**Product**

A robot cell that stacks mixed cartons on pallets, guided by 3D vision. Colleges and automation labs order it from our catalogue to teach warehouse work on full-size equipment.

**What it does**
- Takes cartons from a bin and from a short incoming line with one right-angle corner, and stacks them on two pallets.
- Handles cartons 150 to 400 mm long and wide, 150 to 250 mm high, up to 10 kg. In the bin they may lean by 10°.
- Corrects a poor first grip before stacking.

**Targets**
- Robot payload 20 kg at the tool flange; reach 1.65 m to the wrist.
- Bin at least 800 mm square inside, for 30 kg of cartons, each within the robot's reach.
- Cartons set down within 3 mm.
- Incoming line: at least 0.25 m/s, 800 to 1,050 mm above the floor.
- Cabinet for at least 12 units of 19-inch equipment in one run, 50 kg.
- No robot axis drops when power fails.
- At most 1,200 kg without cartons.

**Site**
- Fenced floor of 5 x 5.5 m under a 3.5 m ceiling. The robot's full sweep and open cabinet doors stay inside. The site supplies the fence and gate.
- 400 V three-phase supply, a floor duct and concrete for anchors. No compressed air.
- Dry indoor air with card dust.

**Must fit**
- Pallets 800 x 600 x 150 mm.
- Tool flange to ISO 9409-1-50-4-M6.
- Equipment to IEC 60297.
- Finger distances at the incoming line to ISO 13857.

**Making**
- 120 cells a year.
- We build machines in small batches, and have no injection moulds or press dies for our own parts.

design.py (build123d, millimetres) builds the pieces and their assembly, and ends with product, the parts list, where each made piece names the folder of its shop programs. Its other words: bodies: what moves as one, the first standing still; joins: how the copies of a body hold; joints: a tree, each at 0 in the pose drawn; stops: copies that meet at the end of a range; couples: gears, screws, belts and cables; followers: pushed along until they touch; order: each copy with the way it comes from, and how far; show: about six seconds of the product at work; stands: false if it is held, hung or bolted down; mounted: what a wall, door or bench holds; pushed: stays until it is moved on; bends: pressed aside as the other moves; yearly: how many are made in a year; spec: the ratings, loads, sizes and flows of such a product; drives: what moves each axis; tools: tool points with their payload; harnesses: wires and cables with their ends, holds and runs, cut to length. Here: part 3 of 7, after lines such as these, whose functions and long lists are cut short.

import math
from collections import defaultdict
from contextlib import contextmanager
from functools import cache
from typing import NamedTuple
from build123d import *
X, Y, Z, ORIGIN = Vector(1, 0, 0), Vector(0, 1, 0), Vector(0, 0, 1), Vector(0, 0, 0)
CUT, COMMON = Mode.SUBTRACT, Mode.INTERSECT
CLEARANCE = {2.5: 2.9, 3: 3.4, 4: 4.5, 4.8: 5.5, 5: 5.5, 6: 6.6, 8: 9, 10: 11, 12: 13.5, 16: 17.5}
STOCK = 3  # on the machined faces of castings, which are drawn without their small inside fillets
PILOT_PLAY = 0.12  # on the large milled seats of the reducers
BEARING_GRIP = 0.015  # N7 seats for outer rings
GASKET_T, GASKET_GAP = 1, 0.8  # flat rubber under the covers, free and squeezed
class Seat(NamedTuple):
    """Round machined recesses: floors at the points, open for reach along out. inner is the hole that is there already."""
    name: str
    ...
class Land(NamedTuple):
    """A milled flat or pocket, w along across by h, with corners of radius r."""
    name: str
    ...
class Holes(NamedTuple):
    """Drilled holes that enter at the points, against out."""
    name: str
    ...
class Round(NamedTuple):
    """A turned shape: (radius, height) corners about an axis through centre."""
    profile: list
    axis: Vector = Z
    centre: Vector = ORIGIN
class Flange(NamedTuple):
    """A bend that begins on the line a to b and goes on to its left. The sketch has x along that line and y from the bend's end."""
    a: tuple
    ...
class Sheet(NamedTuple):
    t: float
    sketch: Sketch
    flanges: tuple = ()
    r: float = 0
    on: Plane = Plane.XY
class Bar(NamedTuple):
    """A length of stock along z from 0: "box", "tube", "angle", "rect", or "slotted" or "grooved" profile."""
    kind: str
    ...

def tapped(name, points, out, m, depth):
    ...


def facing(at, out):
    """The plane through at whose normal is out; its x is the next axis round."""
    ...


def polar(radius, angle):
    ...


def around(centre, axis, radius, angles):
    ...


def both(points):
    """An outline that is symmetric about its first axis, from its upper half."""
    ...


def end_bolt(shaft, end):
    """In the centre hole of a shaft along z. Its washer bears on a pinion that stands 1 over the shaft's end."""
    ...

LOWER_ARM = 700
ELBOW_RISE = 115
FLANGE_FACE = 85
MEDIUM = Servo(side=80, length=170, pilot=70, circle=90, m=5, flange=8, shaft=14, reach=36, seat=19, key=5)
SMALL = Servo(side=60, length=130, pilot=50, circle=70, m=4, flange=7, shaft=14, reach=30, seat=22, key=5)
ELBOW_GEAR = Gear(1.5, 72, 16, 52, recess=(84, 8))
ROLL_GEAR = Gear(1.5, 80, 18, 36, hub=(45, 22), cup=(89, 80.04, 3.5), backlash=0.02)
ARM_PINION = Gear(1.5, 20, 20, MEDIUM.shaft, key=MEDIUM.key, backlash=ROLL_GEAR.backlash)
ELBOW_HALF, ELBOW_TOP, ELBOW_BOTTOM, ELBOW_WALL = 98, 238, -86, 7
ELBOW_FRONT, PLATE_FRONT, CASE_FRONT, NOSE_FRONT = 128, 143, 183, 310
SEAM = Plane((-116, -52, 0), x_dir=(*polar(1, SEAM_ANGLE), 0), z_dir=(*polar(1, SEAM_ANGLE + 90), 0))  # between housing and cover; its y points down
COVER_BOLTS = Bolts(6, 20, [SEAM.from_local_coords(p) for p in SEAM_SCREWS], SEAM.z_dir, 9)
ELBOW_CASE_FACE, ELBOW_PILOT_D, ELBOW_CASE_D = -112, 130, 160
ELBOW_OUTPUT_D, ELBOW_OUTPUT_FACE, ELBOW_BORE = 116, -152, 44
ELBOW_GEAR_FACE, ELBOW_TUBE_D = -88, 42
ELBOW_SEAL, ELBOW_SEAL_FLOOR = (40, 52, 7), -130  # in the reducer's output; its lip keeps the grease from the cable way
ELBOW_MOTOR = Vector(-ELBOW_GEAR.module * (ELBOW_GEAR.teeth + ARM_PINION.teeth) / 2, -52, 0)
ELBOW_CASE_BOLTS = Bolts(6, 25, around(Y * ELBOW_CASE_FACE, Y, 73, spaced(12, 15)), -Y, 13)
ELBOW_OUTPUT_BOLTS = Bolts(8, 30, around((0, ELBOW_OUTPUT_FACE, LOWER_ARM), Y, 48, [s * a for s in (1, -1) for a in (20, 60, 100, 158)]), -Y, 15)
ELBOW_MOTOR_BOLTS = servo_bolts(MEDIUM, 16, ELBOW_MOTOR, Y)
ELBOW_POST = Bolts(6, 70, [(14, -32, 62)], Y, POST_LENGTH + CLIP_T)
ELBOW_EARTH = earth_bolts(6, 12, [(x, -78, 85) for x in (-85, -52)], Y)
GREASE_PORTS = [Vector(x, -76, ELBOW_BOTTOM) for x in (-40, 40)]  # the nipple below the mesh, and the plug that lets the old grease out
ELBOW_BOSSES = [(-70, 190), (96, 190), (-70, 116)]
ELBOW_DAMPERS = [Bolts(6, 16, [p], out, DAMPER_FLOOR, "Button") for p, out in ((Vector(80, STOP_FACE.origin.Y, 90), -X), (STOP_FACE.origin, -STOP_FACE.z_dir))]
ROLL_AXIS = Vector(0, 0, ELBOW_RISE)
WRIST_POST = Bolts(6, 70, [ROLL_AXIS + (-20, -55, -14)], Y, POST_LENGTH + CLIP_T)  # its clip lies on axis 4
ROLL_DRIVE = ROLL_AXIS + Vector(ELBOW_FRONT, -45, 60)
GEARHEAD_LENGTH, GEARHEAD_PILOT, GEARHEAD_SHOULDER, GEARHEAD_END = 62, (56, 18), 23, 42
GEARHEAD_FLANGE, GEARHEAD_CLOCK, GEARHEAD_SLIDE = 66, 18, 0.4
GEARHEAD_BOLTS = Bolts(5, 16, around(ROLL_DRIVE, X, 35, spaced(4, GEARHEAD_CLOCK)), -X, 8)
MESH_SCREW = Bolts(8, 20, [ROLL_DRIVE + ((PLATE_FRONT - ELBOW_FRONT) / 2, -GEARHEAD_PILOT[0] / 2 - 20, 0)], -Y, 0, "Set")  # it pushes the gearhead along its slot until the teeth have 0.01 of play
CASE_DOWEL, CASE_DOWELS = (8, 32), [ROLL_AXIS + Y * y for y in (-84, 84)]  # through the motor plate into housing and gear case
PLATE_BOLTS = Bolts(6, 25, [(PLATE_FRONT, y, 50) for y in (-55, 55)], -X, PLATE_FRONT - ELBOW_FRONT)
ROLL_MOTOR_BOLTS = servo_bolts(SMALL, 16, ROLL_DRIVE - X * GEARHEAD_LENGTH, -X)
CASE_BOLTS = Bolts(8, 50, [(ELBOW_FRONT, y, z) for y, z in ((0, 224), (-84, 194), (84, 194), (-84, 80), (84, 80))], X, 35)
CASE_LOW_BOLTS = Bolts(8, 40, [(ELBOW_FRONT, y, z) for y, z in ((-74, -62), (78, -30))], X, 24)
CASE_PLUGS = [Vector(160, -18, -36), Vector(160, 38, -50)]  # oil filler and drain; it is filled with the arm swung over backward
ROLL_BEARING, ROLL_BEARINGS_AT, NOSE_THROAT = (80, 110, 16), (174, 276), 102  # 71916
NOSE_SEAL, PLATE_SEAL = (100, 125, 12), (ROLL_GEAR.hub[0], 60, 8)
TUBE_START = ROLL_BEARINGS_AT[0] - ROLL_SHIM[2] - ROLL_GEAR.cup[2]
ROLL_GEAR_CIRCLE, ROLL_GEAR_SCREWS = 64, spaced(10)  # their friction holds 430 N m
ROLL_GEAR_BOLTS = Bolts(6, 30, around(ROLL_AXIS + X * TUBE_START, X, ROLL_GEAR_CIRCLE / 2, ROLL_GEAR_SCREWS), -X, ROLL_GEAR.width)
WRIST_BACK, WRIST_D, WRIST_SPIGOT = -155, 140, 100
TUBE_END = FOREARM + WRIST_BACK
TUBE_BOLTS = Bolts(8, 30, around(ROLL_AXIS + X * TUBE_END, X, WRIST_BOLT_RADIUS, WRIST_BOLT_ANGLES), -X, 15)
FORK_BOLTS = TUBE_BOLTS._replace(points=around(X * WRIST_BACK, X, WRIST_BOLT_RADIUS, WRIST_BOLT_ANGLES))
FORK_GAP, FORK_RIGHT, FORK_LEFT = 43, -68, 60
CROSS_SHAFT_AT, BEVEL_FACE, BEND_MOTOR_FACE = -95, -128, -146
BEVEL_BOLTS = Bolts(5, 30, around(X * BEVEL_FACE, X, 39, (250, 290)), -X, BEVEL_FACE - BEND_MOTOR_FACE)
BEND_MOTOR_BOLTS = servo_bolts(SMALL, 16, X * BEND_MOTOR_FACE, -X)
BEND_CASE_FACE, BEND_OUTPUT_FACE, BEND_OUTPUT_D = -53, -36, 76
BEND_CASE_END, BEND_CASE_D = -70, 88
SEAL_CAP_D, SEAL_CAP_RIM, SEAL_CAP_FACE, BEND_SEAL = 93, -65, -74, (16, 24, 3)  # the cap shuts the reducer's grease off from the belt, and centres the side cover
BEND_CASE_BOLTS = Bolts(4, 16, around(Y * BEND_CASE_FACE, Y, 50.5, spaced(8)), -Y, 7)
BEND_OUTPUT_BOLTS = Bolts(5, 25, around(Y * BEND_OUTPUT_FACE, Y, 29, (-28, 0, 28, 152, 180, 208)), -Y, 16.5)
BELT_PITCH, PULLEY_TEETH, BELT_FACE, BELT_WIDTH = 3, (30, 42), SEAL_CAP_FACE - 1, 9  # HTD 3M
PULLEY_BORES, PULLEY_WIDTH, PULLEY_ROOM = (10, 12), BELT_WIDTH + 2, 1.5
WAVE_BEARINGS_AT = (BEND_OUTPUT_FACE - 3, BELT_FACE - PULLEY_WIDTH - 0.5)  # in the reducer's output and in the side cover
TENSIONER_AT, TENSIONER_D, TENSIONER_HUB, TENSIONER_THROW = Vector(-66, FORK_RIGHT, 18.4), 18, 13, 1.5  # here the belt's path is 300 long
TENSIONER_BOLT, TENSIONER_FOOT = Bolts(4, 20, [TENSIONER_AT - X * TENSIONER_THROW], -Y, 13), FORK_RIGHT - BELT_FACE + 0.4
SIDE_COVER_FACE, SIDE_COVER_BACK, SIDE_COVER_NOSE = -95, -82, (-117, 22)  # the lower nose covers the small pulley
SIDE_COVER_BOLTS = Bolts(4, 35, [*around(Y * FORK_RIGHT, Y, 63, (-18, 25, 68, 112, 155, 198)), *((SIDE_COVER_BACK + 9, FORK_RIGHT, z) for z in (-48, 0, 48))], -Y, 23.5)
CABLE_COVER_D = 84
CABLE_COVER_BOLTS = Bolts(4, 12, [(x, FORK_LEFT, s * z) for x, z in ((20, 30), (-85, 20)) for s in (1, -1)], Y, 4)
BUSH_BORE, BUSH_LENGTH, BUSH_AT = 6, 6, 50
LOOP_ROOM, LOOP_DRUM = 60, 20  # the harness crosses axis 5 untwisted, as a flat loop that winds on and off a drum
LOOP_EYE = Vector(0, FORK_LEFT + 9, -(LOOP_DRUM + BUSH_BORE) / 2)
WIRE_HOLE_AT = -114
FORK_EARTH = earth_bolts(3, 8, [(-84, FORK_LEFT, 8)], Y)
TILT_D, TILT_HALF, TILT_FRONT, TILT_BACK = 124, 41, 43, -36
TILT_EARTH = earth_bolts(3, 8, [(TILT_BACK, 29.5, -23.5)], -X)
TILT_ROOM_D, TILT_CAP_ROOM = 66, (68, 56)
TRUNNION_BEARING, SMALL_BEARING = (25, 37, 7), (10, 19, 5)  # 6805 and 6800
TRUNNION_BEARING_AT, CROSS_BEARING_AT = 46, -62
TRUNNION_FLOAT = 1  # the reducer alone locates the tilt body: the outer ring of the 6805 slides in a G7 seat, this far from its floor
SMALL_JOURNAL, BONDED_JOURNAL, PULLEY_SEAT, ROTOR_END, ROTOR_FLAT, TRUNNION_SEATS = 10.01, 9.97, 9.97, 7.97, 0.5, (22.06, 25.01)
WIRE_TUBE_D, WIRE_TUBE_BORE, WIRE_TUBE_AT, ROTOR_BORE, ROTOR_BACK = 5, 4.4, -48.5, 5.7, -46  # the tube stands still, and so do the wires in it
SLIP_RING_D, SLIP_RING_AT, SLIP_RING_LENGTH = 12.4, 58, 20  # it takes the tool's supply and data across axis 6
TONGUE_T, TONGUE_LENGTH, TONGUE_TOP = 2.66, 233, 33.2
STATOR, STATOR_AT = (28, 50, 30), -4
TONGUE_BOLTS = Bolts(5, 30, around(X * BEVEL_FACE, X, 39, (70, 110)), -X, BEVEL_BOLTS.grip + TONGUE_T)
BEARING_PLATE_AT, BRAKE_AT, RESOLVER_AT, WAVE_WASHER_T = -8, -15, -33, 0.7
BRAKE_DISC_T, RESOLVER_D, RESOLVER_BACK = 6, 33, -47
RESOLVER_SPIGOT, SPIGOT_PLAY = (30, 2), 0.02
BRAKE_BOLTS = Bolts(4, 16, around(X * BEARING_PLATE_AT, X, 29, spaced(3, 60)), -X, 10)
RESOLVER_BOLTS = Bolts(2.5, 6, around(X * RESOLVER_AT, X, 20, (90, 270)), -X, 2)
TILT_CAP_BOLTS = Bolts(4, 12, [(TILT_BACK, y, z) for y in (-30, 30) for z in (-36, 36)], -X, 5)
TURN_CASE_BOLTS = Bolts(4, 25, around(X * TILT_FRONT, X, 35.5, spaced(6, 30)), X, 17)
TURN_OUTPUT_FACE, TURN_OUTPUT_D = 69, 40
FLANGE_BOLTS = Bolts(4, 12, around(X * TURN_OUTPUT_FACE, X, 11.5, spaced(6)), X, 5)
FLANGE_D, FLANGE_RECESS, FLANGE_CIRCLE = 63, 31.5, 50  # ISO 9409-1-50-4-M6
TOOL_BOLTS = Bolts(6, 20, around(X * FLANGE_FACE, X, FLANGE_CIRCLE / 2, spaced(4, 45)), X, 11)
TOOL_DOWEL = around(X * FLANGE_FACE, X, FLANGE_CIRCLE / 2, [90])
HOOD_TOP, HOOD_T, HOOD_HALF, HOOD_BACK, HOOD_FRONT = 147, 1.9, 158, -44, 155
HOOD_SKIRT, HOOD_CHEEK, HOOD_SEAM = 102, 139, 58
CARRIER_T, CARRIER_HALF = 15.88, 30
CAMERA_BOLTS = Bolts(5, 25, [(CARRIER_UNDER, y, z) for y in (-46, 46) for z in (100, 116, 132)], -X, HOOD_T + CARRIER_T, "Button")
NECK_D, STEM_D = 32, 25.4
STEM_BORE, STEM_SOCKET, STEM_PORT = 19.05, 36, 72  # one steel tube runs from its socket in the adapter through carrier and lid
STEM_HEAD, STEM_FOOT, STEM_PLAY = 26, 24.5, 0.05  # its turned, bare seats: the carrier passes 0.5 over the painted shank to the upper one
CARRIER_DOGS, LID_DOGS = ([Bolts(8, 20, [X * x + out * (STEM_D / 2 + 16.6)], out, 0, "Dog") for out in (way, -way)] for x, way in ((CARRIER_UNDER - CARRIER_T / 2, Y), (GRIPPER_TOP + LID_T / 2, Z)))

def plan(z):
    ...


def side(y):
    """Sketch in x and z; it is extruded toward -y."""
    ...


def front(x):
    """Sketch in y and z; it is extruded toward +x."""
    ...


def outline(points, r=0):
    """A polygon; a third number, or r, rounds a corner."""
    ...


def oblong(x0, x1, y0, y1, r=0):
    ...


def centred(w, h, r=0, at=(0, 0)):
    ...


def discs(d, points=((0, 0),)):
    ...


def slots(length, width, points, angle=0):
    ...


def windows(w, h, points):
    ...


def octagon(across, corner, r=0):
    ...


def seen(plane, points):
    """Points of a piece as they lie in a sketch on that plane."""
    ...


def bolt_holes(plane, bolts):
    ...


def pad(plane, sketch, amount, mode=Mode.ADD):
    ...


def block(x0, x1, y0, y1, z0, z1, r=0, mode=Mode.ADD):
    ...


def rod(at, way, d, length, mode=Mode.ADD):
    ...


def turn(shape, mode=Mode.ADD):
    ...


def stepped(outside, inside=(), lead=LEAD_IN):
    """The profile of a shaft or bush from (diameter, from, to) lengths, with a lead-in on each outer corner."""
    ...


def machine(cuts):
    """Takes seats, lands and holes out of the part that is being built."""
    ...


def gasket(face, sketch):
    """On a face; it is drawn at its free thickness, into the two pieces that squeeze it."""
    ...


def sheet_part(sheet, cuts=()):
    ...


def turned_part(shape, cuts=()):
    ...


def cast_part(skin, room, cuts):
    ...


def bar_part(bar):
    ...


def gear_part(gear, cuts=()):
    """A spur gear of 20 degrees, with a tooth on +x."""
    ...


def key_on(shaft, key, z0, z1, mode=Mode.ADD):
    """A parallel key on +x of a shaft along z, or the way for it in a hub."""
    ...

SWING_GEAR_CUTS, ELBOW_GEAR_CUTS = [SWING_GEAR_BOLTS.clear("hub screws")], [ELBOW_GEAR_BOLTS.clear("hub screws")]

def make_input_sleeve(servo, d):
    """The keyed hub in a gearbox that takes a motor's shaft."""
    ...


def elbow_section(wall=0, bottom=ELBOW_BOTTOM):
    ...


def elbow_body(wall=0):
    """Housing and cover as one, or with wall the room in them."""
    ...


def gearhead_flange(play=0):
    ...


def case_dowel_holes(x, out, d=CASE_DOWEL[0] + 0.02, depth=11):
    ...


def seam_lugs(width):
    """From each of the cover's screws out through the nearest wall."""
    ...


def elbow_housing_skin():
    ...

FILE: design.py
@cache
def elbow_housing_room():
    with BuildPart() as part:
        add(elbow_body(ELBOW_WALL))
        split(bisect_by=SEAM.offset(12), keep=Keep.BOTTOM)
        pad(side(-60), discs(146) + discs(54, [(ELBOW_MOTOR.X, 0)]), 39, CUT)
        pad(side(ELBOW_MOTOR.Y + STOCK), oblong(-111, -24, -43, 43) + discs(58), 21, CUT)
        pad(side(-60), oblong(-135, -100, -43, 43), 10, CUT)
        pad(side(ELBOW_MOTOR.Y + 5), discs(30, [(ELBOW_MOTOR.X, 0)]) + discs(ELBOW_TUBE_D - 2 * STOCK), 40)
        pad(SEAM.offset(-20), seam_lugs(20), 40, CUT)
        pad(side(-82), discs(22, ELBOW_BOSSES), 12, CUT)
        for boss in ELBOW_POST.points + WRIST_POST.points + ELBOW_EARTH.points:
            rod(Vector(boss) + Y * STOCK, -Y, 20, 70, CUT)
        for port in GREASE_PORTS:
            pad(plan(port.Z), slots(46, 16, [(port.X, port.Y - 15)], 90), 40, CUT)
        pad(front(95), oblong(-68, 68, -48, 165, 12) + Pos(ROLL_DRIVE.Y, ROLL_DRIVE.Z) * (centred(65, 65, 8) + gearhead_flange(5)), 45)
        rod(Y * -71, -Y, ELBOW_PILOT_D - 2 * STOCK, 55)
    return part.part


SEAM_MIDDLE = SEAM.from_local_coords((100, -76))
ELBOW_HOUSING_CUTS = [
    Land("front face", Vector(ELBOW_FRONT, 0, 76), X, Z, 360, 230), CASE_BOLTS.tapped("gear case"), CASE_LOW_BOLTS.tapped("gear case, low"), case_dowel_holes(ELBOW_FRONT, X),
    Seat("reducer face", [Y * ELBOW_CASE_FACE], -Y, ELBOW_CASE_D + 8, STOCK + 1, inner=120),
    Seat("reducer pilot and gear room", [Y * -68], -Y, ELBOW_PILOT_D + PILOT_PLAY, 45, mouth=44),
    ELBOW_CASE_BOLTS.tapped("reducer"), tapped("equipment bosses", [(x, -103, z) for x, z in ELBOW_BOSSES], -Y, 8, 12),
    Land("cover face", SEAM_MIDDLE, SEAM.z_dir, Z, 360, 290), COVER_BOLTS.tapped("cover"),
    Land("motor face", ELBOW_MOTOR, Y, X, 86, 86, r=7), Seat("cable tube seat", [Y * ELBOW_MOTOR.Y], Y, 50, STOCK + 1),
    Seat("motor pilot", [ELBOW_MOTOR - Y * 4], Y, MEDIUM.pilot, 5, mouth=4), Seat("pinion room", [ELBOW_MOTOR - Y * 39], Y, 38, 36), Seat("end screw room", [ELBOW_MOTOR - Y * 43], Y, 24, 5),
    Seat("cable tube bore", [Y * -69], Y, ELBOW_TUBE_D, 18, mouth=17), ELBOW_MOTOR_BOLTS.tapped("motor"),
    Seat("clip post seats", ELBOW_POST.points + WRIST_POST.points, Y, 24, STOCK + 1), ELBOW_POST.tapped("clip post"), WRIST_POST.tapped("wrist clip post"),
    Seat("earth seats", ELBOW_EARTH.points, Y, 24, STOCK + 1), ELBOW_EARTH.tapped("earth"), Holes("grease ways", GREASE_PORTS, -Z, 6.8, 40, 8, 11),
    *[bolts.tapped("damper") for bolts in ELBOW_DAMPERS]]


def make_elbow_housing():
    return cast_part(elbow_housing_skin(), elbow_housing_room(), ELBOW_HOUSING_CUTS)


@cache
def elbow_cover_skin():
    with BuildPart() as part:
        add(elbow_body())
        split(bisect_by=SEAM.offset(GASKET_GAP - STOCK), keep=Keep.TOP)
        pad(SEAM.offset(COVER_BOLTS.grip + 2), seam_lugs(16), 170, CUT)
    return part.part


@cache
def elbow_cover_room():
    with BuildPart() as part:
        add(elbow_body(ELBOW_WALL - 2))
        split(bisect_by=SEAM.offset(-12), keep=Keep.TOP)
        pad(SEAM.offset(-20), seam_lugs(26), 190, CUT)
    return part.part


ELBOW_COVER_CUTS = [Land("joint face", SEAM_MIDDLE + SEAM.z_dir * GASKET_GAP, -SEAM.z_dir, Z, 360, 290, 5), Holes("screws", COVER_BOLTS.points, -SEAM.z_dir, 6.6, COVER_BOLTS.grip + 1), COVER_BOLTS.seats("screw seats", 3, 12)]


def make_elbow_cover():
    return cast_part(elbow_cover_skin(), elbow_cover_room(), ELBOW_COVER_CUTS)


def elbow_gasket():
    outside, inside = (SEAM.to_local_coords(section(elbow_body(wall), SEAM)) for wall in (0, ELBOW_WALL))
    return gasket(SEAM, outside - (inside - seam_lugs(20)) - bolt_holes(SEAM, COVER_BOLTS))


def make_elbow_gasket():
    return sheet_part(elbow_gasket())


def make_elbow_reducer_case():
    flange = ELBOW_CASE_FACE - 20
    return turned_part(Round(stepped([(146, -146, flange), (ELBOW_CASE_D, flange, ELBOW_CASE_FACE), (ELBOW_PILOT_D - 0.04, ELBOW_CASE_FACE, -94)],
                                     [(ELBOW_OUTPUT_D + 0.1, -146, -95.9), (72.1, -95.9, -94)]), Y),
                       [ELBOW_CASE_BOLTS.clear("case"), ELBOW_CASE_BOLTS.seats("case", 25)])


def make_elbow_reducer_output():
    inside = [(ELBOW_SEAL[1], ELBOW_OUTPUT_FACE, ELBOW_SEAL_FLOOR), (ELBOW_BORE, ELBOW_SEAL_FLOOR, -107), (76.1, -107, -96)]
    return turned_part(Round(stepped([(ELBOW_OUTPUT_D - 0.04, ELBOW_OUTPUT_FACE, -96)], inside), Y, Z * LOWER_ARM),
                       [ELBOW_OUTPUT_BOLTS.tapped("output")])


def make_elbow_gear():
    return gear_part(ELBOW_GEAR, ELBOW_GEAR_CUTS)


def make_arm_pinion():
    return gear_part(ARM_PINION)


ELBOW_CABLE_TUBE = Round(stepped([(ELBOW_SEAL[0], -140, -71), (ELBOW_TUBE_D + 0.05, -68, ELBOW_MOTOR.Y), (48, ELBOW_MOTOR.Y, ELBOW_MOTOR.Y + 4)], [(35, -140, ELBOW_MOTOR.Y + 4)], 0.8), Y)


def make_elbow_cable_tube():
    return turned_part(ELBOW_CABLE_TUBE)


# ================================================================ axis 4 and forearm
MOTOR_PLATE_CUTS = [
    Seat("hub passage", [ROLL_AXIS + X * (ELBOW_FRONT - 0.5)], X, PLATE_SEAL[0] + 4, 16),
    Seat("seal seat", [ROLL_AXIS + X * (PLATE_FRONT - PLATE_SEAL[2])], X, PLATE_SEAL[1], 9, inner=PLATE_SEAL[0] + 2, mouth=8),
    Seat("gearhead slot", [ROLL_DRIVE + (-0.5, s * GEARHEAD_SLIDE, 0) for s in (-1, 1)], X, GEARHEAD_PILOT[0], 16.5, mouth=15.5), GEARHEAD_BOLTS.tapped("gearhead"),
    case_dowel_holes(PLATE_FRONT, X, CASE_DOWEL[0] - 0.02, 16.5), PLATE_BOLTS.clear("plate screws"),
    Holes("gear case screws", [Vector(PLATE_FRONT, y, z) for _, y, z in CASE_BOLTS.points + CASE_LOW_BOLTS.points], X, 9, 15.5)]
MESH_SCREW_CUTS = [tapped("mesh screw", [(x, -ELBOW_HALF, z) for x, _, z in MESH_SCREW.points], -Y, MESH_SCREW.m, 27)]


def motor_plate():
    return Sheet(PLATE_FRONT - ELBOW_FRONT, elbow_section(), on=front(ELBOW_FRONT))


def make_motor_plate():
    return sheet_part(motor_plate(), MOTOR_PLATE_CUTS + MESH_SCREW_CUTS)


def make_gearhead_case():
    face, (pilot, nose) = facing(ROLL_DRIVE - X * GEARHEAD_BOLTS.grip, X), GEARHEAD_PILOT
    with BuildPart() as part:
        turn(Round(stepped([(60, -GEARHEAD_LENGTH, -1), (pilot - 0.03, -1, nose)]), X, ROLL_DRIVE))
        pad(facing(ROLL_DRIVE - X * GEARHEAD_LENGTH, X), octagon(SMALL.side, 3.3), 18)
        pad(face, gearhead_flange() - slots(CLEARANCE[5] + 2 * GEARHEAD_SLIDE, CLEARANCE[5], seen(face, GEARHEAD_BOLTS.points)), GEARHEAD_BOLTS.grip)
        turn(Round(stepped([(SMALL.pilot, -GEARHEAD_LENGTH, -58), (24.1, -58, -30.9), (14, -30.9, -30.1), (40.1, -30.1, -14), (30.1, -14, nose)], lead=0), X, ROLL_DRIVE), CUT)
        machine([ROLL_MOTOR_BOLTS.tapped("motor")])
    return part.part


def make_gearhead_output():
    with BuildPart() as part:
        turn(Round(stepped([(40, -30, -14.1), (30, -14.1, GEARHEAD_PILOT[1] + 1), (22, GEARHEAD_PILOT[1] + 1, GEARHEAD_SHOULDER), (ARM_PINION.bore + 0.01, GEARHEAD_SHOULDER, GEARHEAD_END)])))
        key_on(ARM_PINION.bore, ARM_PINION.key, GEARHEAD_SHOULDER + 2, GEARHEAD_END - 2)
        machine([end_bolt(ARM_PINION.bore, GEARHEAD_END).tapped("centre hole")])
        rod(Z * -30, Z, 12.2, 10, CUT)
    return part.part


def make_gearhead_input():
    with BuildPart() as part:
        add(make_input_sleeve(SMALL, 24))
        turn(Round(stepped([(23, 30.2, 31), (12, 31, 41)])))
    return part.part


@cache
def gear_case_skin():
    with BuildPart() as part:
        pad(front(PLATE_FRONT - STOCK), elbow_section(1, 22), CASE_FRONT - PLATE_FRONT + STOCK)
        fillet(part.edges().group_by(Axis.X)[-1], 6)
        pad(front(PLATE_FRONT - STOCK), elbow_section(), 11 + STOCK)
        turn(Round([(0, 170), (84, 170), (84, CASE_FRONT + 2), (79, CASE_FRONT + 7), (77, 294), (77, 300, 4), (70, NOSE_FRONT + STOCK), (0, NOSE_FRONT + STOCK)], X, ROLL_AXIS))
        pad(front(150), slots(100, 34, [(-18, 0)], 90), 9)
        pad(front(150), centred(30, 28, 3, (-72, -32)), 24)
        for plug, d in zip(CASE_PLUGS, (56, 34)):
            rod(plug + X * STOCK, -X, d, 12)
        rod(CASE_LOW_BOLTS.heads()[1], X, 34, 11)
        turn(Round([(0, 150), (20, 150), (17, 228, 6), (0, 228)], X, Vector(0, 42, 40)))
        for _, y, z in CASE_BOLTS.points:
            away = (0, 12) if y == 0 else (math.copysign(12, y), 0)
            pad(front(ELBOW_FRONT + CASE_BOLTS.grip + 2), slots(46, 22, [(y + away[0], z + away[1])], 90 * (y == 0)), 30, CUT)
    return part.part


@cache
def gear_case_room():
    throat = NOSE_THROAT / 2
    with BuildPart() as part:
        turn(Round([(0, 130), (66, 130), (66, 176), (throat, 176), (throat, 202), (68, 212), (68, 258), (throat, 268), (throat, 325), (0, 325)], X, ROLL_AXIS))
        turn(Round([(0, 2), (31, 2), (31, 21), (21, 23), (21, 50), (9, 50), (6, 52.5), (0, 52.5)], X, ROLL_DRIVE))
        pad(front(130), outline([(-34, 70), (-34, -66), (62, -66), (62, -38), (20, 70)], 8), 17)  # oil sump
    return part.part


GEAR_CASE_CUTS = [
    Land("joint face", Vector(PLATE_FRONT, 0, 76), -X, Z, 360, 230), case_dowel_holes(PLATE_FRONT, -X), PLATE_BOLTS.tapped("motor plate"),
    Seat("nose face", [ROLL_AXIS + X * NOSE_FRONT], X, 156, STOCK + 1, inner=98),
    CASE_BOLTS.seats("screw seats", 3), CASE_LOW_BOLTS.seats("low screw seats", 12),
    Holes("screws", [Vector(PLATE_FRONT, y, z) for _, y, z in CASE_BOLTS.points + CASE_LOW_BOLTS.points], -X, 9, 23),
    Seat("plug seats", CASE_PLUGS, X, 26, STOCK + 1), tapped("oil plugs", [p - X * 13 for p in CASE_PLUGS], -X, 12, 20)]
GEAR_CASE_BORES = [
    Seat("rear bearing seat", [ROLL_AXIS + X * (ROLL_BEARINGS_AT[0] + ROLL_BEARING[2])], -X, ROLL_BEARING[1] - BEARING_GRIP, 19, inner=98, mouth=18),
    Seat("seal seat", [ROLL_AXIS + X * (NOSE_FRONT - NOSE_SEAL[2])], X, NOSE_SEAL[1], 13, inner=98, mouth=12),
    Seat("front bearing seat", [ROLL_AXIS + X * ROLL_BEARINGS_AT[1]], X, ROLL_BEARING[1] - BEARING_GRIP, 23, inner=98, mouth=22)]


def make_gear_case():
    return cast_part(gear_case_skin(), gear_case_room(), GEAR_CASE_CUTS + GEAR_CASE_BORES)


TUBE_JOURNALS = [(ROLL_BEARING[0] + 0.01, TUBE_START, ROLL_BEARINGS_AT[1] + ROLL_BEARING[2]), (88, ROLL_BEARINGS_AT[1] + ROLL_BEARING[2], 296), (NOSE_SEAL[0], 296, NOSE_FRONT + 2)]
TUBE_SKIN = [(67, NOSE_FRONT + 2 - STOCK), (67, 320, 6), (49, 342, 30), (46, 594, 40), (WRIST_D / 2, 622, 10), (WRIST_D / 2, TUBE_END + STOCK)]


@cache
def forearm_tube_skin():
    with BuildPart() as part:
        turn(Round([(0, TUBE_START - STOCK), (43, TUBE_START - STOCK), (43, 284), (53, 292), (53, TUBE_SKIN[0][1]), *TUBE_SKIN, (0, TUBE_END + STOCK)], X, ROLL_AXIS))
        pad(side(49.5), slots(250, 44, [(475, ELBOW_RISE)]), 99)
        for head in TUBE_BOLTS.heads():
            pad(Plane(head - X * STOCK, x_dir=head - ROLL_AXIS - X * head.X, z_dir=-X), slots(36, 16, [(10, 0)]), 30, CUT)
    return part.part


@cache
def forearm_tube_room():
    return turned_part(Round([(0, TUBE_START - 18), (23, TUBE_START - 18), (23, TUBE_START + 22), (28, TUBE_START + 36), (28, 305), (42, 345, 20), (40.5, 600), (46, 625), (46, TUBE_END + 15), (0, TUBE_END + 15)], X, ROLL_AXIS))


TUBE_GROOVE = (105, TUBE_END - TUBE_BOLTS.grip - 5, TUBE_END - TUBE_BOLTS.grip)  # its face seats the wrist screws
TUBE_TURNED = Round(stepped([*TUBE_JOURNALS, (160, NOSE_FRONT + 2, TUBE_GROOVE[1]), TUBE_GROOVE, (160, TUBE_GROOVE[2], TUBE_END)],
                            [(0, TUBE_START, TUBE_END - 5), (WRIST_SPIGOT, TUBE_END - 5, TUBE_END)]), X, ROLL_AXIS)
FOREARM_TUBE_CUTS = [Holes("wrist screws", TUBE_BOLTS.points, X, 9, TUBE_BOLTS.grip + 1), ROLL_GEAR_BOLTS.tapped("gear")]


def make_forearm_tube():
    with BuildPart() as part:
        add(forearm_tube_skin())
        add(forearm_tube_room(), mode=CUT)
        turn(TUBE_TURNED, COMMON)
        machine(FOREARM_TUBE_CUTS)
    return part.part


ROLL_GEAR_CUTS = [Holes("screws", around(ORIGIN, Z, ROLL_GEAR_CIRCLE / 2, ROLL_GEAR_SCREWS), -Z, CLEARANCE[ROLL_GEAR_BOLTS.m], ROLL_GEAR.width + 1)]


def make_roll_gear():
    return gear_part(ROLL_GEAR, ROLL_GEAR_CUTS)


# ================================================================ wrist
def cheek_outline():
    return discs(WRIST_D) + outline(both([(-14, 68.5), (SIDE_COVER_BACK, 54, 10), (SIDE_COVER_BACK, SIDE_COVER_NOSE[1], 12), (*SIDE_COVER_NOSE, 12)]))


@cache
def wrist_fork_skin():
    with BuildPart() as part:
        sections = [(-128, -69, 69, 69, 68), (-100, -71, 66, 67, 44), (-66, -71, 63, 66, 22), (0, -71, 63, 63, 14)]  # x, right, left, half height, corner
        loft([front(x) * oblong(y0, y1, -high, high, r) for x, y0, y1, high, r in sections], ruled=True)
        turn(Round([(0, WRIST_BACK - 4 - STOCK), (WRIST_D / 2, WRIST_BACK - 4 - STOCK), (WRIST_D / 2, -127), (60, -120), (0, -120)], X))
        turn(Round([(0, 0), (64, 0), (64, FORK_LEFT + 2, 14), (0, FORK_LEFT + 2)], Y))
        pad(side(-FORK_GAP + 3), cheek_outline(), -FORK_RIGHT - FORK_GAP + 3.5 + STOCK)
        turn(Round([(0, 46), (12, 46), (11, 65, 1), (6, 65), (5, 62), (0, 62)], -Y, Vector(-132, 0, -40)))
        pad(side(FORK_GAP), outline(both([(90, 80), (-84, 80), (-74, 42, 20), (-68, 26, 20)])), 2 * FORK_GAP, CUT)
    return part.part


@cache
def wrist_fork_room():
    with BuildPart() as part:
        rod(X * (BEVEL_FACE - STOCK), -X, 84, 45)
        pad(front(-135), oblong(-24, 24, -24, 24, 6), 61)
        pad(front(-135), oblong(0, 46, -11, 11, 6), 32)
    return part.part

WRIST_FORK_CUTS = [
    Land("cover face", Vector(-30, FORK_RIGHT, 0), -Y, X, 230, 170, 5),
    Seat("reducer flange seat", [Y * BEND_CASE_FACE], -Y, 112, 16), Seat("reducer pilot", [Y * (1 - FORK_GAP)], -Y, 90, 12, mouth=11),
    TENSIONER_BOLT.tapped("tensioner"),
    Seat("shaft bearing seat", [Vector(CROSS_SHAFT_AT, CROSS_BEARING_AT, 0)], -Y, SMALL_BEARING[1] - BEARING_GRIP, 7, mouth=6),
    Holes("cross shaft", [Vector(CROSS_SHAFT_AT, CROSS_BEARING_AT, 0)], -Y, 15, 40), SIDE_COVER_BOLTS.tapped("side cover"), BEND_CASE_BOLTS.tapped("reducer", through=10),
    Land("cable cover face", Vector(-35, FORK_LEFT, 0), Y, X, 226, 150, 11),
    Seat("trunnion passage", [Y * (FORK_GAP - 1)], Y, 33, 19), Seat("trunnion bearing seat", [Y * (TRUNNION_BEARING_AT - TRUNNION_FLOAT)], Y, TRUNNION_BEARING[1] + 0.02, 16, inner=32, mouth=15),
    Holes("wire hole", [Vector(WIRE_HOLE_AT, FORK_LEFT, 0)], Y, 20, 18), CABLE_COVER_BOLTS.tapped("cable cover"), FORK_EARTH.tapped("earth"),
    Seat("spigot face", [X * (WRIST_BACK - 4)], -X, 150, STOCK + 1, inner=80), Seat("gearbox seat", [X * BEVEL_FACE], -X, 90, 32, mouth=31),
    BEVEL_BOLTS.tapped("gearbox"), TONGUE_BOLTS.tapped("gearbox and tongue")]
FORK_SPIGOT = Seat("joint face and spigot", [X * WRIST_BACK], -X, 150, 5, inner=WRIST_SPIGOT - 0.14)
FORK_JOINT_CUTS = [FORK_BOLTS.tapped("forearm screws")]


def make_wrist_fork():
    with BuildPart() as part:
        add(cast_part(wrist_fork_skin(), wrist_fork_room(), WRIST_FORK_CUTS))
        pad(facing(FORK_SPIGOT.points[0], -X), discs(FORK_SPIGOT.d) - discs(FORK_SPIGOT.inner), FORK_SPIGOT.reach, CUT)
        machine(FORK_JOINT_CUTS)
    return part.part


BELT_ROOM_FLOOR, WAVE_SEAT_FLOOR = BELT_FACE - PULLEY_WIDTH - PULLEY_ROOM, WAVE_BEARINGS_AT[1] - SMALL_BEARING[2] - 0.1
BELT_ROOMS = [(-18, 0, 90, 60, 20), (CROSS_SHAFT_AT, 0, 35, 35, 10), (-59, 17.75, 40, 24.5, 7), (-59, -14, 40, 17, 7), (-82, 12.5, 38, 14, 5), (-82, -12.5, 38, 14, 5)]  # x, z, long, wide, corner; a post stays inside the belt
SIDE_COVER_CUTS = [*(Land("belt room", Vector(x, BELT_ROOM_FLOOR, z), Y, X, long, wide, FORK_RIGHT - BELT_ROOM_FLOOR + 1, r) for x, z, long, wide, r in BELT_ROOMS),
                   Seat("seal cap pilot", [Y * (SEAL_CAP_FACE - 0.3)], Y, SEAL_CAP_D, 7.3, mouth=6.3),
                   Seat("bearing seat", [Y * WAVE_SEAT_FLOOR], Y, SMALL_BEARING[1] + 0.01, 5, mouth=BELT_ROOM_FLOOR - WAVE_SEAT_FLOOR), Seat("relief", [Y * (WAVE_SEAT_FLOOR - 0.5)], Y, 16, 1),
                   Land("nose", Vector(SIDE_COVER_BACK - 30, SIDE_COVER_FACE + 4, 0), -Y, X, 60, 130, 5), Land("waist", Vector(-50, SIDE_COVER_FACE + 0.4, 0), -Y, X, 100, 54, 1, 10),
                   SIDE_COVER_BOLTS.seats("screw recesses", 5, 24),
                   SIDE_COVER_BOLTS.clear("screws"), Seat("centre dish", [Y * (SIDE_COVER_FACE + 0.8)], -Y, 76, 2), Seat("centre eye", [Y * (SIDE_COVER_FACE + 1.5)], -Y, 26, 2)]


def side_cover():
    return Sheet(FORK_RIGHT - SIDE_COVER_FACE, cheek_outline(), on=side(FORK_RIGHT))


def make_side_cover():
    return sheet_part(side_cover(), SIDE_COVER_CUTS)


SEAL_CAP = Round(stepped([(SEAL_CAP_D - 0.03, SEAL_CAP_FACE, SEAL_CAP_RIM)],
                         [(BEND_SEAL[0] + 2, SEAL_CAP_FACE, BEND_CASE_END - BEND_SEAL[2]), (BEND_SEAL[1], BEND_CASE_END - BEND_SEAL[2], BEND_CASE_END), (BEND_CASE_D, BEND_CASE_END, SEAL_CAP_RIM)], 0.3), Y)


def make_seal_cap():
    return turned_part(SEAL_CAP)


def make_sealing_ring(bore, outside, width):
    """A narrow lip seal without a spring, as fitted."""
    r, rim_r = bore / 2, outside / 2
    return turned_part(Round([(r + 1, 0), (rim_r, 0), (rim_r, width), (rim_r - 1, width), (rim_r - 1, 1), (r + 1.8, 1), (r + 0.8, width - 0.4), (r, width - 0.4), (r, width - 1)]))


def open_recesses(bolts):
    """Screw holes whose recesses run out to the upper or lower edge."""
    for head in bolts.heads():
        pad(Plane(head, x_dir=Z * head.Z, z_dir=bolts.out), slots(32.5, 8.5, [(12, 0)]), 30, CUT)
    machine([bolts.clear("screws")])


def cable_cover_tail(slope=0):
    return outline(both([(0, 32 - slope), (-140 + slope, 24 - slope, 10)]))


def cable_cover_room():
    """The channel widens toward the loop, which sweeps from side to side there."""
    return slots(144, 24, [(-56, 0)]) + outline(both([(-15, 24), (-60, 11)])) + discs(LOOP_ROOM)


def make_cable_cover():
    foot, radius = FORK_LEFT + GASKET_GAP, CABLE_COVER_D / 2
    with BuildPart() as part:
        loft([side(foot) * cable_cover_tail(), side(FORK_LEFT + 17) * cable_cover_tail(8)])
        turn(Round([(0, foot), (radius, foot), (radius, FORK_LEFT + 1.5), (radius - 8, FORK_LEFT + 17), (0, FORK_LEFT + 17)], Y))
        pad(side(FORK_LEFT + 14.5), cable_cover_room(), 15, CUT)
        rod(Y * (FORK_LEFT + 16), Y, 13, 2, CUT)
        open_recesses(CABLE_COVER_BOLTS)
    return part.part


def cheek_gasket():
    face = side(FORK_LEFT + GASKET_GAP)
    return gasket(face, cable_cover_tail() + discs(CABLE_COVER_D) - cable_cover_room() - bolt_holes(face, CABLE_COVER_BOLTS))


def make_cheek_gasket():
    return sheet_part(cheek_gasket())


def make_bevel_gearbox_case():
    with BuildPart() as part:
        pad(front(BEVEL_FACE), centred(40, 40, 4), CROSS_SHAFT_AT + 19 - BEVEL_FACE)
        turn(Round(stepped([(89.96, BEND_MOTOR_FACE, BEVEL_FACE)]), X))
        block(-150, -120, 29, 50, -13, 13, mode=CUT)
        turn(Round(stepped([(SMALL.pilot, BEND_MOTOR_FACE, -142), (24.1, -142, -105)], lead=0), X), CUT)
        turn(Round(stepped([(18.1, -20, -14), (36.2, -14, -6), (18.1, -6, 20)], lead=0), Y, X * CROSS_SHAFT_AT), CUT)
        machine([BEVEL_BOLTS.clear("flange"), TONGUE_BOLTS.clear("flange"), BEND_MOTOR_BOLTS.tapped("motor")])
    return part.part


def cable_tongue():
    """It reaches back over motor 5, and the harness is tied to its end."""
    root, face = TONGUE_TOP + TONGUE_T, front(BEND_MOTOR_FACE - TONGUE_T)
    right = [(7, root), (8.5, root), (8.5, 30.5), (20, 30.5), (20, 39), (14, 42), (7, 44)]
    foot = outline(right + [(-y, z) for y, z in reversed(right)]) - bolt_holes(face, TONGUE_BOLTS)
    tongue = oblong(0, 14, 0, TONGUE_LENGTH) - windows(6, 8, [(x, TONGUE_LENGTH - 12) for x in (0, 14)])
    return Sheet(TONGUE_T, foot, [Flange((7, root), (-7, root), -90, tongue)], TONGUE_T, face)


def make_cable_tongue():
    return sheet_part(cable_tongue())


def flat_bore(d, length, flat=1):
    """A bore along z from 0, for a shaft with a flat on +x."""
    pad(Plane.XY, discs(d) - oblong(d / 2 - flat + 0.02, d, -d, d), length, CUT)


def make_bevel_gearbox_output():
    with BuildPart() as part:
        turn(Round([(0, 0), (9, 0), (9, 26.1), (13, 26.1), (18, 31), (18, 33.9), (9, 33.9), (9, 40), (0, 40)]))
        flat_bore(10, 40)
    return part.part


def make_bevel_gearbox_input():
    with BuildPart() as part:
        add(make_input_sleeve(SMALL, 24))
        turn(Round([(0, 31), (11.5, 31), (11.5, 32.5), (7, 37), (0, 37)]))
    return part.part


CROSS_SHAFT = Round(stepped([(PULLEY_SEAT, 0, 73), (SMALL_JOURNAL, 73, 86), (PULLEY_SEAT, 86, 98)]))
CROSS_SHAFT_CUTS = [Land("flat", Vector(4, 0, z), X, Z, length, 30, 2, 5) for z, length in ((10, 50), (97, 20))]


def make_cross_shaft():
    return turned_part(CROSS_SHAFT, CROSS_SHAFT_CUTS)


def pulley_d(teeth):
    return teeth * BELT_PITCH / math.pi


def make_pulley(teeth, bore, flanges=()):
    # Drawn to the pitch circle, without teeth
    with BuildPart() as part:
        rod(ORIGIN, Z, pulley_d(teeth), PULLEY_WIDTH)
        for z in flanges:
            rod(Z * z, Z, pulley_d(teeth) + 3, 0.7)
        flat_bore(bore, PULLEY_WIDTH)
    return part.part


def make_tensioner_hub():
    foot = TENSIONER_FOOT
    hub = stepped([(TENSIONER_HUB + 2, 0, foot), (TENSIONER_HUB, foot, foot + 9), (TENSIONER_HUB + 2, foot + 9, foot + 10)], lead=0)
    return turned_part(Round(hub, -Y, TENSIONER_AT), [TENSIONER_BOLT.seats("screw", 5, 7.5), TENSIONER_BOLT.clear("screw")])


def make_tensioner_roller():
    foot, step, top = (TENSIONER_FOOT + z for z in (0.1, 8.9, 10))
    return turned_part(Round(stepped([(TENSIONER_D, foot, top)], [(TENSIONER_HUB + 0.1, foot, step), (TENSIONER_HUB + 2.2, step, top)], 0.3)))


def wrap(wheels):
    """The outline counterclockwise round (centre, radius) wheels; one with a negative radius presses on it from outside."""
    spans = []
    for (a, ra), (b, rb) in zip(wheels, [*wheels[1:], wheels[0]]):
        angle = math.degrees(math.atan2(b.Y - a.Y, b.X - a.X) - math.acos((ra - rb) / (b - a).length))
        spans.append((a + polar(ra, angle), b + polar(rb, angle)))
    with BuildSketch() as sketch:
        with BuildLine():
            for (start, end), (following, _) in zip(spans, [*spans[1:], spans[0]]):
                Line(start, end)
                TangentArc(end, following, tangent=end - start)
        make_face()
    return sketch.sketch


def make_loop(d0, d1, distance, thick, width, rollers=()):
    # A belt or chain, without its teeth or links
    wheels = [(ORIGIN, d0 / 2), (X * distance, d1 / 2), *((centre, -d / 2 - thick) for centre, d in rollers)]
    with BuildPart() as part:
        pad(Plane.XY, wrap([(centre, r + thick) for centre, r in wheels]) - wrap(wheels), width)
    return part.part


def make_toothed_belt():
    return make_loop(*map(pulley_d, PULLEY_TEETH), -CROSS_SHAFT_AT, 1.3, BELT_WIDTH, [(Vector(TENSIONER_AT.X - CROSS_SHAFT_AT, TENSIONER_AT.Z), TENSIONER_D)])


def make_bend_reducer_case():
    flange = BEND_CASE_FACE - BEND_CASE_BOLTS.grip
    return turned_part(Round(stepped([(BEND_CASE_D - 0.04, BEND_CASE_END, flange), (110, flange, BEND_CASE_FACE), (89.96, BEND_CASE_FACE, -FORK_GAP)], [(BEND_OUTPUT_D + 0.1, BEND_CASE_END, -FORK_GAP)]), Y),
                       [BEND_CASE_BOLTS.clear("case")])


def make_bend_reducer_output():
    end, seat = BEND_CASE_END + 0.5, WAVE_BEARINGS_AT[0]
    inside = [(44.1, end, seat - 6), (SMALL_BEARING[1] + 0.01, seat - 6, seat), (16, seat, seat + 0.5), (0, seat + 0.5, BEND_OUTPUT_FACE)]
    return turned_part(Round(stepped([(BEND_OUTPUT_D - 0.04, end, BEND_OUTPUT_FACE)], inside), Y), [BEND_OUTPUT_BOLTS.clear("output"), BEND_OUTPUT_BOLTS.seats("output", 18)])


def make_bend_wave_generator():
    inner, outer, width = *(BELT_FACE - y for y in WAVE_BEARINGS_AT), SMALL_BEARING[2]
    with BuildPart() as part:
        turn(Round(stepped([(SMALL_JOURNAL, inner, inner + width), (12.5, inner + width, -23), (44, -23, -7), (BEND_SEAL[0], -7, 0), (PULLEY_BORES[1] - 0.03, 0, outer), (BONDED_JOURNAL, outer, outer + width)], lead=0.3)))
        block(PULLEY_BORES[1] / 2 - 1, 8, -8, 8, 0, outer, mode=CUT)
    return part.part


@cache
def tilt_barrel():
    return turned_part(Round([(0, -TILT_HALF), (TILT_D / 2, -TILT_HALF, 6), (TILT_D / 2, TILT_HALF, 6), (0, TILT_HALF)], Y))


@cache
def tilt_body_skin():
    with BuildPart() as part:
        add(tilt_barrel())
        block(TILT_BACK - STOCK, TILT_FRONT + STOCK, -50, 50, -70, 70, mode=COMMON)
        rod(Y * (TILT_HALF - 1), Y, 30, STOCK + 1)
    return part.part


@cache
def tilt_body_room():
    return turned_part(Round(stepped([(58, -50, BEARING_PLATE_AT - STOCK), (43, BEARING_PLATE_AT - STOCK, 22)], lead=2), X))


TILT_BODY_CUTS = [
    Land("back face", X * TILT_BACK, -X, Z, 140, 110), Seat("brake room", [X * BEARING_PLATE_AT], -X, TILT_ROOM_D, 29, inner=40, mouth=28),
    Seat("stator seat", [X * (STATOR_AT + STATOR[2])], -X, STATOR[1], 35, mouth=34), Seat("rotor room", [X * 30], -X, 40, 5),
    Seat("bearing seat", [X * 35], -X, SMALL_BEARING[1] - BEARING_GRIP, 6, mouth=5), Land("wire channel", Vector(4, 26, 0), -X, Y, 12, 12, 13, 5), BRAKE_BOLTS.tapped("brake"), TILT_CAP_BOLTS.tapped("cap"), TILT_EARTH.tapped("earth"),
    Land("front face", X * TILT_FRONT, X, Z, 130, 110), Seat("reducer pilot", [X * 38], X, 60, 6, mouth=5), Holes("shaft passage", [X * 38], X, 15, 5), TURN_CASE_BOLTS.tapped("reducer 6"),
    Seat("reducer 5 seat", [Y * BEND_OUTPUT_FACE], -Y, BEND_OUTPUT_D, 6, mouth=5), BEND_OUTPUT_BOLTS.tapped("reducer 5"),
    Seat("trunnion face", [Y * TILT_HALF], Y, 34, STOCK + 1), Seat("trunnion seat", [Y * 33], Y, 22, 9, mouth=8), Seat("wire passage", [Y * 22], Y, 16, 12)]


def make_tilt_body():
    return cast_part(tilt_body_skin(), tilt_body_room(), TILT_BODY_CUTS)


def make_tilt_cap():
    with BuildPart() as part:
        add(tilt_barrel())
        block(-70, TILT_BACK - GASKET_GAP, -50, 50, -70, 70, mode=COMMON)
        pad(side(TILT_CAP_ROOM[0] / 2), discs(TILT_D - 6) & centred(TILT_D, TILT_CAP_ROOM[1]), TILT_CAP_ROOM[0], CUT)
        rod(Y * BEND_OUTPUT_FACE, -Y, BEND_OUTPUT_D + 2, 6, CUT)
        open_recesses(TILT_CAP_BOLTS)
    return part.part


def cap_gasket():
    face, high = front(TILT_BACK - GASKET_GAP), 48
    return gasket(face, oblong(BEND_OUTPUT_FACE + 0.2, TILT_HALF - 1, -high, high, 6) - centred(TILT_ROOM_D, TILT_CAP_ROOM[1], 2) - bolt_holes(face, TILT_CAP_BOLTS))


def make_cap_gasket():
    return sheet_part(cap_gasket())


TRUNNION = Round(stepped([(TRUNNION_SEATS[0], 33.5, TILT_HALF), (TRUNNION_SEATS[1], TILT_HALF, TRUNNION_BEARING_AT + TRUNNION_BEARING[2]), (28, TRUNNION_BEARING_AT + TRUNNION_BEARING[2], 56)], [(16, 33.5, 56)]), Y)


def make_trunnion():
    return turned_part(TRUNNION)


def make_cable_drum():
    """The harness comes up its bore, leaves by the window, and is gripped in the eye."""
    shoulder, top = BUSH_AT + BUSH_LENGTH + 0.2, LOOP_EYE.Y + 4.5
    with BuildPart() as part:
        turn(Round(stepped([(15.8, BUSH_AT - 4, shoulder), (LOOP_DRUM, shoulder, top)], [(12, BUSH_AT - 4, top)]), Y))
        pad(side(top), outline([(0, 0), (-12, 20), (-20, -20), (-8, -20)]), top - shoulder - 2, CUT)
        rod(LOOP_EYE - X * 2.5, X, BUSH_BORE + 3, 5)
        rod(LOOP_EYE - X * 5, X, BUSH_BORE - 0.4, 10, CUT)
    return part.part


ROTOR_SHAFT = Round(stepped([(ROTOR_END, ROTOR_BACK, BRAKE_AT - 1), (SMALL_JOURNAL, BRAKE_AT - 1, BEARING_PLATE_AT), (12.5, BEARING_PLATE_AT, 30), (SMALL_JOURNAL, 30, 39), (ROTOR_END, 39, 50)],
                            [(ROTOR_BORE, ROTOR_BACK, 50)], 0.3), X)
ROTOR_SHAFT_CUTS = [Land("flat", Vector(x, 4 - ROTOR_FLAT, 0), Y, X, length, 30, 1.5, 5) for x, length in ((BRAKE_AT - 21, 40), (50, 20))]
WIRE_TUBE_END = SLIP_RING_AT + 3
WIRE_TUBE = Bar("tube", WIRE_TUBE_D, WIRE_TUBE_D, (WIRE_TUBE_D - WIRE_TUBE_BORE) / 2, WIRE_TUBE_END - WIRE_TUBE_AT)
HOLDER_BACK, HOLDER_FLARE = WIRE_TUBE_AT - 1.2, 1  # its flared mouth covers the tube's edge
TUBE_HOLDER = Round(stepped([(RESOLVER_D + 3, HOLDER_BACK, RESOLVER_BACK + 4)]), X)
TUBE_HOLDER_CUTS = [Seat("resolver seat", [X * RESOLVER_BACK], X, RESOLVER_D + 0.04, 5, mouth=4), Seat("tube seat", [X * WIRE_TUBE_AT], X, WIRE_TUBE_D + 0.1, 4),
                    Holes("wires", [X * HOLDER_BACK], -X, WIRE_TUBE_BORE, 3)]


def make_wire_tube():
    return bar_part(WIRE_TUBE)


def make_tube_holder():
    with BuildPart() as part:
        add(turned_part(TUBE_HOLDER, TUBE_HOLDER_CUTS))
        chamfer(part.faces().sort_by(Axis.X)[0].inner_wires()[0].edges(), HOLDER_FLARE)
    return part.part


def make_slip_ring_case():
    end = SLIP_RING_AT + SLIP_RING_LENGTH
    return turned_part(Round(stepped([(SLIP_RING_D, SLIP_RING_AT, end)], [(7.1, SLIP_RING_AT, SLIP_RING_AT + 2), (9.1, SLIP_RING_AT + 2, end - 2), (0, end - 2, end)], 0.3), X))


def make_slip_ring_core():
    start, end = SLIP_RING_AT - 1, SLIP_RING_AT + SLIP_RING_LENGTH - 2.05
    return turned_part(Round(stepped([(7, start, SLIP_RING_AT + 2.05), (9, SLIP_RING_AT + 2.05, end)], [(WIRE_TUBE_D + 0.06, start, WIRE_TUBE_END), (0, WIRE_TUBE_END, end)], 0), X))


def make_rotor_shaft():
    return turned_part(ROTOR_SHAFT, ROTOR_SHAFT_CUTS)


def make_rotor_hub(d, width):
    with BuildPart() as part:
        rod(ORIGIN, Z, d, width)
        flat_bore(8, width, ROTOR_FLAT)
    return part.part


WAVE_WASHER_AT = BEARING_PLATE_AT - SMALL_BEARING[2] - WAVE_WASHER_T  # it loads the rear bearing, whose outer ring slides
BEARING_PLATE = Round(stepped([(TILT_ROOM_D - SPIGOT_PLAY, BRAKE_AT, BEARING_PLATE_AT)], [(16, BRAKE_AT, WAVE_WASHER_AT), (SMALL_BEARING[1] + 0.01, WAVE_WASHER_AT, BEARING_PLATE_AT)], 0.3), X)
BEARING_PLATE_CUTS = [Land("wire notch", Vector(BEARING_PLATE_AT + 0.5, 33, 0), -X, Y, 22, 12, 8.5, 5), BRAKE_BOLTS.clear("screws", under=3)]


def make_bearing_plate():
    return turned_part(BEARING_PLATE, BEARING_PLATE_CUTS)


def make_turn_brake():
    floor = RESOLVER_AT + RESOLVER_SPIGOT[1] + 0.5
    inside = [(RESOLVER_SPIGOT[0], RESOLVER_AT, floor), (14, floor, BRAKE_AT - 7.1), (36.2, BRAKE_AT - 7.1, BRAKE_AT)]
    return turned_part(Round(stepped([(46, RESOLVER_AT, BRAKE_AT - 3), (TILT_ROOM_D - SPIGOT_PLAY, BRAKE_AT - 3, BRAKE_AT)], inside, 0.3), X),
                       [Land("wire notch", Vector(BRAKE_AT, 33, 0), -X, Y, 20, 12, 4, 5), BRAKE_BOLTS.clear("screws"), RESOLVER_BOLTS.tapped("resolver")])


def make_turn_resolver():
    nose = RESOLVER_AT + RESOLVER_SPIGOT[1]
    outside = [(RESOLVER_D, RESOLVER_BACK, RESOLVER_AT - 2), (46, RESOLVER_AT - 2, RESOLVER_AT), (RESOLVER_SPIGOT[0] - SPIGOT_PLAY, RESOLVER_AT, nose)]
    return turned_part(Round(stepped(outside, [(20.4, RESOLVER_BACK, nose)], 0.3), X), [RESOLVER_BOLTS.clear("screws")])


def make_turn_reducer_case():
    return turned_part(Round(stepped([(59.96, 39, TILT_FRONT), (80, TILT_FRONT, 60), (62, 60, 66)], [(46.1, 39, 66)]), X), [TURN_CASE_BOLTS.clear("case")])


def make_turn_reducer_output():
    return turned_part(Round(stepped([(46, 40, 66), (TURN_OUTPUT_D - 0.03, 66, TURN_OUTPUT_FACE)], [(42.1, 40, 55), (9, 55, SLIP_RING_AT), (SLIP_RING_D + 0.05, SLIP_RING_AT, TURN_OUTPUT_FACE)]), X),
                       [FLANGE_BOLTS.tapped("flange")])


TOOL_FLANGE = Round(stepped([(FLANGE_D, TURN_OUTPUT_FACE - 2, FLANGE_FACE)], [(TURN_OUTPUT_D, TURN_OUTPUT_FACE - 2, TURN_OUTPUT_FACE), (12.7, TURN_OUTPUT_FACE, FLANGE_FACE - 6), (FLANGE_RECESS, FLANGE_FACE - 6, FLANGE_FACE)]), X)
TOOL_FLANGE_CUTS = [FLANGE_BOLTS.seats("screw seats", 6), FLANGE_BOLTS.clear("screws"), TOOL_BOLTS.tapped("tool screws"), Holes("dowel", TOOL_DOWEL, X, 6, 10, ream=True)]


def make_tool_flange():
    return turned_part(TOOL_FLANGE, TOOL_FLANGE_CUTS)


# ================================================================ tool head
STEM_TOP = HOOD_TOP - STEM_SOCKET
TOOL_ADAPTER = Round(stepped([(FLANGE_RECESS - 0.04, FLANGE_FACE - 5, FLANGE_FACE), (FLANGE_D, FLANGE_FACE, FLANGE_FACE + TOOL_BOLTS.grip), (NECK_D, FLANGE_FACE + TOOL_BOLTS.grip, HOOD_TOP)],
                             [(19, FLANGE_FACE - 5, STEM_TOP), (STEM_HEAD, STEM_TOP, HOOD_TOP)]), X)
TOOL_ADAPTER_CUTS = [Holes("flange screws", TOOL_BOLTS.points, -X, 6.6, 12), Holes("dowel", TOOL_DOWEL, -X, 6.1, 12)]


def stem_hub(d, top, thick, dogs, half):
    """The seat of the stem in a plate, and the holes for its screws."""
    return [Seat("stem seat", [X * (top + thick + 0.5)], -X, d, thick + 1.5, mouth=thick + 0.5),
            *(tapped("stem screw", [X * dog.points[0].X + dog.out * half], dog.out, dog.m, half - STEM_D / 2 + 4) for dog in dogs)]


def make_tool_adapter():
    return turned_part(TOOL_ADAPTER, TOOL_ADAPTER_CUTS)


def hood_holes():
    return [discs(STEM_HEAD + 0.6), bolt_holes(front(0), CAMERA_BOLTS), discs(4, [(70 * k, HOOD_BACK + 12) for k in range(-2, 3)])]


def camera_hood():
    bend = 2 * HOOD_T
    half, back, fore, gap = HOOD_HALF - bend, HOOD_BACK + bend, HOOD_FRONT - bend, 0.5
    wide, deep, skirt, cheek = 2 * (half - gap), fore - back - 2 * gap, HOOD_SKIRT - bend, HOOD_CHEEK - bend
    face = outline([(0, 0), (wide, 0), (wide, cheek, 3), (wide - 60, cheek, 3), (wide - 78, skirt, 40), (78, skirt, 40), (60, cheek, 3), (0, cheek, 3)])
    flank = [(0, 0), (deep, 0), (deep, skirt, 3), (HOOD_SEAM + 2, skirt, 3), (HOOD_SEAM + 2, 8), (HOOD_SEAM, 8), (HOOD_SEAM, cheek, 3), (0, cheek, 3)]
    flanges = [Flange((gap - half, fore), (half - gap, fore), 90, face), Flange((half - gap, back), (gap - half, back), 90, oblong(0, wide, 0, skirt)),
               Flange((half, fore - gap), (half, back + gap), 90, outline(flank)), Flange((-half, back + gap), (-half, fore - gap), 90, outline([(deep - p[0], *p[1:]) for p in flank]))]
    return Sheet(HOOD_T, oblong(-half, half, back, fore) - hood_holes(), flanges, HOOD_T, front(HOOD_TOP))


def make_camera_hood():
    return sheet_part(camera_hood())


def camera_carrier():
    right = [(CARRIER_HALF, -24), (CARRIER_HALF, 20), (58, 86), (58, 142)]
    window = outline([(-14, 28), (14, 28), (36, 86), (36, 128), (-36, 128), (-36, 86)], 8)
    return Sheet(CARRIER_T, outline(right + [(-y, z) for y, z in reversed(right)], 8) - window, on=front(HOOD_TOP + HOOD_T))


CAMERA_CARRIER_CUTS = [CAMERA_BOLTS.clear("camera screws", under=HOOD_T), *stem_hub(STEM_HEAD, HOOD_TOP + HOOD_T, CARRIER_T, CARRIER_DOGS, CARRIER_HALF)]


def make_camera_carrier():
    return sheet_part(camera_carrier(), CAMERA_CARRIER_CUTS)
